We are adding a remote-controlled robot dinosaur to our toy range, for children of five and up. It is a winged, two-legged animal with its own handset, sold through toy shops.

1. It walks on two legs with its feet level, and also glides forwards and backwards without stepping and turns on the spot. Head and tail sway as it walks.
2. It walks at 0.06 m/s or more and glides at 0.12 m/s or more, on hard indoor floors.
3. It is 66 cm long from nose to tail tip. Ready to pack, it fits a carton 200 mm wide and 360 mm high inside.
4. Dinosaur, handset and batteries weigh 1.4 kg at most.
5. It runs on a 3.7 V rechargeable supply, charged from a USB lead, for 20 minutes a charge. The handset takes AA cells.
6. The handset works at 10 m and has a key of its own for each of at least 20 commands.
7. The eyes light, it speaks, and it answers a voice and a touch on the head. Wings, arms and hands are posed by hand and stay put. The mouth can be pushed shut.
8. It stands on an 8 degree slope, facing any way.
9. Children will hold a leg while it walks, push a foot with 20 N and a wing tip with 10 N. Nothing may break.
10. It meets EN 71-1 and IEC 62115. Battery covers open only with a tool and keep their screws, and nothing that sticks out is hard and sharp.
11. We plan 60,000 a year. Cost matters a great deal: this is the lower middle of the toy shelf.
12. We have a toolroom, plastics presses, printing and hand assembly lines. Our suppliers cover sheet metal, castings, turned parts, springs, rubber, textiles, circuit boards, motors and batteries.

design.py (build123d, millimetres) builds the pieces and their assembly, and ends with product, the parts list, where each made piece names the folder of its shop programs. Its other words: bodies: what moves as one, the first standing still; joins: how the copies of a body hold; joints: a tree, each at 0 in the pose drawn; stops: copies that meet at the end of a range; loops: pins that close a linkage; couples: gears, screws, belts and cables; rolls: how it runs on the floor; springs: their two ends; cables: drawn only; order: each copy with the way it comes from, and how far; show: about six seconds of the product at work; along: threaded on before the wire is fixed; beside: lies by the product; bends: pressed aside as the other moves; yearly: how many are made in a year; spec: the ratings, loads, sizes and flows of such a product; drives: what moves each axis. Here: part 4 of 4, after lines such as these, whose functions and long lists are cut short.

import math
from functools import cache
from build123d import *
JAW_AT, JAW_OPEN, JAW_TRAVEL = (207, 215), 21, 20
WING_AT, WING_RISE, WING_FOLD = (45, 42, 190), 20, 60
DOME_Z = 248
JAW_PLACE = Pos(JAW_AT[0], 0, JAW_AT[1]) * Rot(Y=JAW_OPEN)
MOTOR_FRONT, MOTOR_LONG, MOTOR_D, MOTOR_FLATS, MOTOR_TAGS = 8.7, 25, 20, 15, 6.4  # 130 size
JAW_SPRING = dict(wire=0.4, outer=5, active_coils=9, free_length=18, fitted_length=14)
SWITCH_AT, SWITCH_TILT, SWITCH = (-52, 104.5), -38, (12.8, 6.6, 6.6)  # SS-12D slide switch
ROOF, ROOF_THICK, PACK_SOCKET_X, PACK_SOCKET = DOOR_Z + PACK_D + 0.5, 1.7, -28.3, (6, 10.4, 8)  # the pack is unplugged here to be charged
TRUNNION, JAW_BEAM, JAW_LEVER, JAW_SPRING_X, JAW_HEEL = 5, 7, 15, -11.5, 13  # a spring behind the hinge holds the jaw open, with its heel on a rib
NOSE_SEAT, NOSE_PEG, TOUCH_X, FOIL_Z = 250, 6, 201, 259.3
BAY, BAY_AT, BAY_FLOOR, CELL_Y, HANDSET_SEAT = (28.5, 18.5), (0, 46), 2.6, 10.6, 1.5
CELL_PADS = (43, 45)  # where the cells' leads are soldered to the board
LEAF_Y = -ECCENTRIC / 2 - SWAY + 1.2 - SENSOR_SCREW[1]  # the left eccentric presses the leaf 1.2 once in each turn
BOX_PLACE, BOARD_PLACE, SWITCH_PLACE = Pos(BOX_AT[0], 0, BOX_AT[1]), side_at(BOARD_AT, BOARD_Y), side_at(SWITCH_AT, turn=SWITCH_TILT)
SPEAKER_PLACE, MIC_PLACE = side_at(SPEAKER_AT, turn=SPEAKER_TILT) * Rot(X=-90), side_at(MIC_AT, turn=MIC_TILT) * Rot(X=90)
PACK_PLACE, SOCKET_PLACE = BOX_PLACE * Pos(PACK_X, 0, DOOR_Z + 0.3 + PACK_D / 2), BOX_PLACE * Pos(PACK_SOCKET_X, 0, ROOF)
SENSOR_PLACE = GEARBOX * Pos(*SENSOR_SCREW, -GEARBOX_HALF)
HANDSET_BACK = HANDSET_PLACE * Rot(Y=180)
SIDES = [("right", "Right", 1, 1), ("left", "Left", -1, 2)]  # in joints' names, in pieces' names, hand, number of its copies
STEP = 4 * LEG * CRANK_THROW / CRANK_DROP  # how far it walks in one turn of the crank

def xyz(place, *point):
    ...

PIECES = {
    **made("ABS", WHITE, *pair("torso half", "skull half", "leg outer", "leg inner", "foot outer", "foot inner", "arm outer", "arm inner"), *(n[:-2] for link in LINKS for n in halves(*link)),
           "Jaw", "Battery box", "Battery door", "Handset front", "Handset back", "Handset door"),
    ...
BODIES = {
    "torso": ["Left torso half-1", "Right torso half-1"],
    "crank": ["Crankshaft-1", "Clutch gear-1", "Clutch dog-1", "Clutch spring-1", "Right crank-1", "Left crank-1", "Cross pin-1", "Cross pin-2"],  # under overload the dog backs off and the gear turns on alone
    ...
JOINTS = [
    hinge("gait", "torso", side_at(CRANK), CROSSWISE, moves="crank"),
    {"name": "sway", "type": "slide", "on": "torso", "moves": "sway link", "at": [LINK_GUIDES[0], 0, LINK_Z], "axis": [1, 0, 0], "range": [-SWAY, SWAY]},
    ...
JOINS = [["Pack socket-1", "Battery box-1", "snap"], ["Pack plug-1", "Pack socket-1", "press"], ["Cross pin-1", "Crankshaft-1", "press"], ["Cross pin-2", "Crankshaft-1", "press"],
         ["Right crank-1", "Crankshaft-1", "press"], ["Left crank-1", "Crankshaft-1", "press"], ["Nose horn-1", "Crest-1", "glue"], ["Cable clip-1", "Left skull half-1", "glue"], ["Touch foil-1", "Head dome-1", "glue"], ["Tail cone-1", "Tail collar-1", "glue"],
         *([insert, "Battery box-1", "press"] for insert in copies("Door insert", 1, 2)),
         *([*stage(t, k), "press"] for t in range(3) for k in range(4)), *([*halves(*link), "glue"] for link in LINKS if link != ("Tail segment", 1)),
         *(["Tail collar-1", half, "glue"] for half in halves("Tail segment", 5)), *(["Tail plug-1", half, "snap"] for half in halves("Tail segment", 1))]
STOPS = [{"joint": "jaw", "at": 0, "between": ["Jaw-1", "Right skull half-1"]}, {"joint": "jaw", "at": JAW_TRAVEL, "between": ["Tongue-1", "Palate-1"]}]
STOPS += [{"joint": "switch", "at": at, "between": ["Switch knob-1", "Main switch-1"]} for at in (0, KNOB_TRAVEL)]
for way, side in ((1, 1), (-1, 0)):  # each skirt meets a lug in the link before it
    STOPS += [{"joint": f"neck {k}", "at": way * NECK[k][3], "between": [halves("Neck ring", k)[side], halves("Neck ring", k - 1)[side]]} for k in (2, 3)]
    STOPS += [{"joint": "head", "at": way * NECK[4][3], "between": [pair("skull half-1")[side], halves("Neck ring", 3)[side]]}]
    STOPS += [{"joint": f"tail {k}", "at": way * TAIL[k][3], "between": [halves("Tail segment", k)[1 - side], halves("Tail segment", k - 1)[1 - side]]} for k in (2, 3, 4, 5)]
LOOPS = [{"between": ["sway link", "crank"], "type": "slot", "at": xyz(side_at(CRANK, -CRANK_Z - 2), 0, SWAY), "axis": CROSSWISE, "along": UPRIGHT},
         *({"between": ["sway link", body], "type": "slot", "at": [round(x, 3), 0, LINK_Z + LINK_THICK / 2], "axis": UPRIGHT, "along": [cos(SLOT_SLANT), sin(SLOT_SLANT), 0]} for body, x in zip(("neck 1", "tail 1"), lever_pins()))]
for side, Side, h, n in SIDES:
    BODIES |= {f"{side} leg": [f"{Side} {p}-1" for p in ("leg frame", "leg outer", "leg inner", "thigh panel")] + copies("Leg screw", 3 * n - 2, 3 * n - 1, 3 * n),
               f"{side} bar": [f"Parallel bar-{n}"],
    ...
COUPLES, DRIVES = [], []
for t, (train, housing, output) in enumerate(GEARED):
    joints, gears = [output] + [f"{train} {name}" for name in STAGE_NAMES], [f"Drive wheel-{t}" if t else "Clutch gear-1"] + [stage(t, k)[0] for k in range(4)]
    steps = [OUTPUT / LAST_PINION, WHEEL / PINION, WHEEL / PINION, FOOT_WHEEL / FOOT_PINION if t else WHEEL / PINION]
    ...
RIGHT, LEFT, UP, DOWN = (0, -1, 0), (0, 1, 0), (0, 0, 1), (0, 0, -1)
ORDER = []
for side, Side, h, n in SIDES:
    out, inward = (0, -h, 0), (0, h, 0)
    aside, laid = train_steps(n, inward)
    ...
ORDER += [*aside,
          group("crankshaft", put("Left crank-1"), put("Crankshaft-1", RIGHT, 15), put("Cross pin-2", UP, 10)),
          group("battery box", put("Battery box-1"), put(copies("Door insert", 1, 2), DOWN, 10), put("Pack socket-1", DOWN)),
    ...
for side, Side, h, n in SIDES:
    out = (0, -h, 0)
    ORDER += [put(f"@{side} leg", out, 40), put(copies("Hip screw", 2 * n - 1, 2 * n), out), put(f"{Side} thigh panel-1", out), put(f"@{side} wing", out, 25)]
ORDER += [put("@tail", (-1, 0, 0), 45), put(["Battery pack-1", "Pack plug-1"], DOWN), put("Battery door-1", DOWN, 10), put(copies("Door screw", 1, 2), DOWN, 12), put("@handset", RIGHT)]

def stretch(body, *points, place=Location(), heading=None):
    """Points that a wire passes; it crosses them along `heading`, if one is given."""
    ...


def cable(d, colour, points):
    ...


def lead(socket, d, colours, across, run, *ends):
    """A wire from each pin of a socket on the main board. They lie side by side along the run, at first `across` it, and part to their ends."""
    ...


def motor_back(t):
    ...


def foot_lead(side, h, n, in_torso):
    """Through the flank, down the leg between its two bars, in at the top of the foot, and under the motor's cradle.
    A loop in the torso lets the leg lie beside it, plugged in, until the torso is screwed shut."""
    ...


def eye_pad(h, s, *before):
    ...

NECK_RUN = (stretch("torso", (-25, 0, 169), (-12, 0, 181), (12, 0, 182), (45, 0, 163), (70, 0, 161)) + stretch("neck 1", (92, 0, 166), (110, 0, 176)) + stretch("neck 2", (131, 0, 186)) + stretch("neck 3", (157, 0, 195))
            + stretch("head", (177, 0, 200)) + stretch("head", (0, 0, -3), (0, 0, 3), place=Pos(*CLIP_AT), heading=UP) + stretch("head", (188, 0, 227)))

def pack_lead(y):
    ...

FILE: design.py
CABLES = [
    *lead("pack", 1.3, "red yellow black", (1, 0, 0), stretch("torso", (-21, -12, 116), (-18, -11.5, 127), (-10.5, -4, 125)), *(stretch("torso", (0, y, PACK_SOCKET[2] + 4), (0, y, PACK_SOCKET[2]), place=SOCKET_PLACE, heading=DOWN) for y in (2.5, 0, -2.5))),
    *(cable(1.3, colour, pack_lead(y)) for colour, y in (("red", 2.5), ("yellow", 0), ("black", -2.5))),
    *lead("switch", 1.3, "red red", (1, 0, 0), stretch("torso", (-31, -4, 116), (-40, -5, 119)), *(stretch("torso", (x, SWITCH[1] / 2 + 4, 0), place=SWITCH_PLACE, heading=(0, -1, 0)) for x in (0, -4))),
    *lead("gait", 1, "red black", (1, 0, 0), stretch("torso", (-13, -3, 132), (-1, -2, 124), (10, 15, 113), (21, 29, 120)), *(stretch("torso", (0, s * MOTOR_TAGS, -5.5), (0, s * MOTOR_TAGS, -2.2), place=motor_back(0), heading=UP) for s in (-1, 1))),
    *foot_lead("right", 1, 1, [(-10, -8, 139), (-24, -16, 143), (-38, -20, 138), (-38, -23, 125), (-22, -25, 122), (-8, -25, 133), (5, -26, 146)]),
    *foot_lead("left", -1, 2, [(-13, -5, 132), (-25, -11, 134), (-33, -15, 128), (-25, -19, 124), (-12, -19, 127), (-2, -13, 129), (2, -2, 128), (5, 14, 132), (4, 23, 137)]),
    *lead("speaker", 0.8, "red black", (1, 0, 0), stretch("torso", (-40, 0, 157), (-40, 12, 172)), *(stretch("torso", (x, 11, -1.25), place=SPEAKER_PLACE, heading=UP) for x in (-2, 2))),
    *lead("microphone", 0.8, "white black", (0, 0, 1), stretch("torso", (0, -4, 115), (30, -6, 108), (62, 0, 120)), *(stretch("torso", (x, 0, -1.35), place=MIC_PLACE, heading=UP) for x in (-0.7, 0.7))),
    *lead("stride", 0.8, "white black", (1, 0, 0), stretch("torso", (-20, 1, 155), (-18, 20, 152), (-14, 25, 138)), *(stretch("torso", (x, LEAF_Y - 2.5, -3.7), place=SENSOR_PLACE, heading=(0, 1, 0)) for x in (2.2, -0.7))),
    *lead("head", 0.9, "red blue yellow blue red", (0, 1, 0), NECK_RUN, eye_pad(1, 1, (199, -9, 238), (211, -4, 239)), eye_pad(1, -1, (198, -5, 227), (210, -3, 229)), stretch("head", (197, 0, 239)) + stretch("head", (TOUCH_X, 0, DOME_Z - 2), (TOUCH_X, 0, FOIL_Z), heading=UP), eye_pad(-1, 1, (196, 4, 239), (212, 5, 239)), eye_pad(-1, -1, (200, 6, 227), (210, 4, 229))),
    *(cable(0.9, colour, stretch("torso", (BAY[0], BAY_AT[1] + s * CELL_Y, 5.5), place=HANDSET_BACK, heading=(1, 0, 0)) + stretch("torso", (CELL_PADS[0], CELL_PADS[1] + s * 1.6, 0), place=HANDSET_BACK, heading=DOWN)) for colour, s in (("red", -1), ("black", 1))),
]

product = {
    "name": "Remote-controlled robot dinosaur, 66 cm",
    "yearly": 60000,
    "pieces": PIECES, "bodies": BODIES, "joins": JOINS, "joints": JOINTS, "stops": STOPS, "loops": LOOPS, "couples": COUPLES, "drives": DRIVES,
    "rolls": {"along": [1, 0, 0], "wheels": [[f"{side} {joint}", f"{piece}-{n}"] for side, _, _, n in SIDES for joint, piece in (("wheel", "Tyre"), ("roller", "Toe roller"))]},
    "bends": [["Stride leaf-1", "Left crank-1"]],
    "springs": [{"copy": "Jaw spring-1", "from": ["head", xyz(JAW_PLACE, JAW_SPRING_X, 0, -1.5 - JAW_SPRING["fitted_length"])], "to": ["jaw", xyz(JAW_PLACE, JAW_SPRING_X, 0, -1.5)]}],
    "cables": CABLES, "order": ORDER, "beside": ["Handset back-1", "Handset front-1"],
    "show": [{"light": True, "seconds": 0.5},
             {"move": {"gait": 720, "roll": round(2 * STEP)}, "seconds": 2.5, "steady": True},
             {"move": {"neck 2": 4, "neck 3": 4, "head": 7, **{f"tail {k}": 8 for k in (2, 3, 4, 5)}, "jaw": JAW_TRAVEL, "right wing": WING_FOLD, "left wing": WING_FOLD, "right shoulder": 45, "left shoulder": 45}, "seconds": 1},
             {"move": {"neck 2": -4, "neck 3": -4, "head": -7, **{f"tail {k}": -8 for k in (2, 3, 4, 5)}, "jaw": 0, "right wing": 0, "left wing": 0, "right wrist": -30, "left wrist": -30}, "seconds": 1},
             {"move": {"gait": 1080, "roll": round(3 * STEP), **{j: 0 for j in ("neck 2", "neck 3", "head", "tail 2", "tail 3", "tail 4", "tail 5", "right shoulder", "left shoulder", "right wrist", "left wrist")}}, "seconds": 1.2}],
    "spec": {"size": [660, None, None], "grams": 1200, "volts": 3.7, "run_hours": 0.33},
}
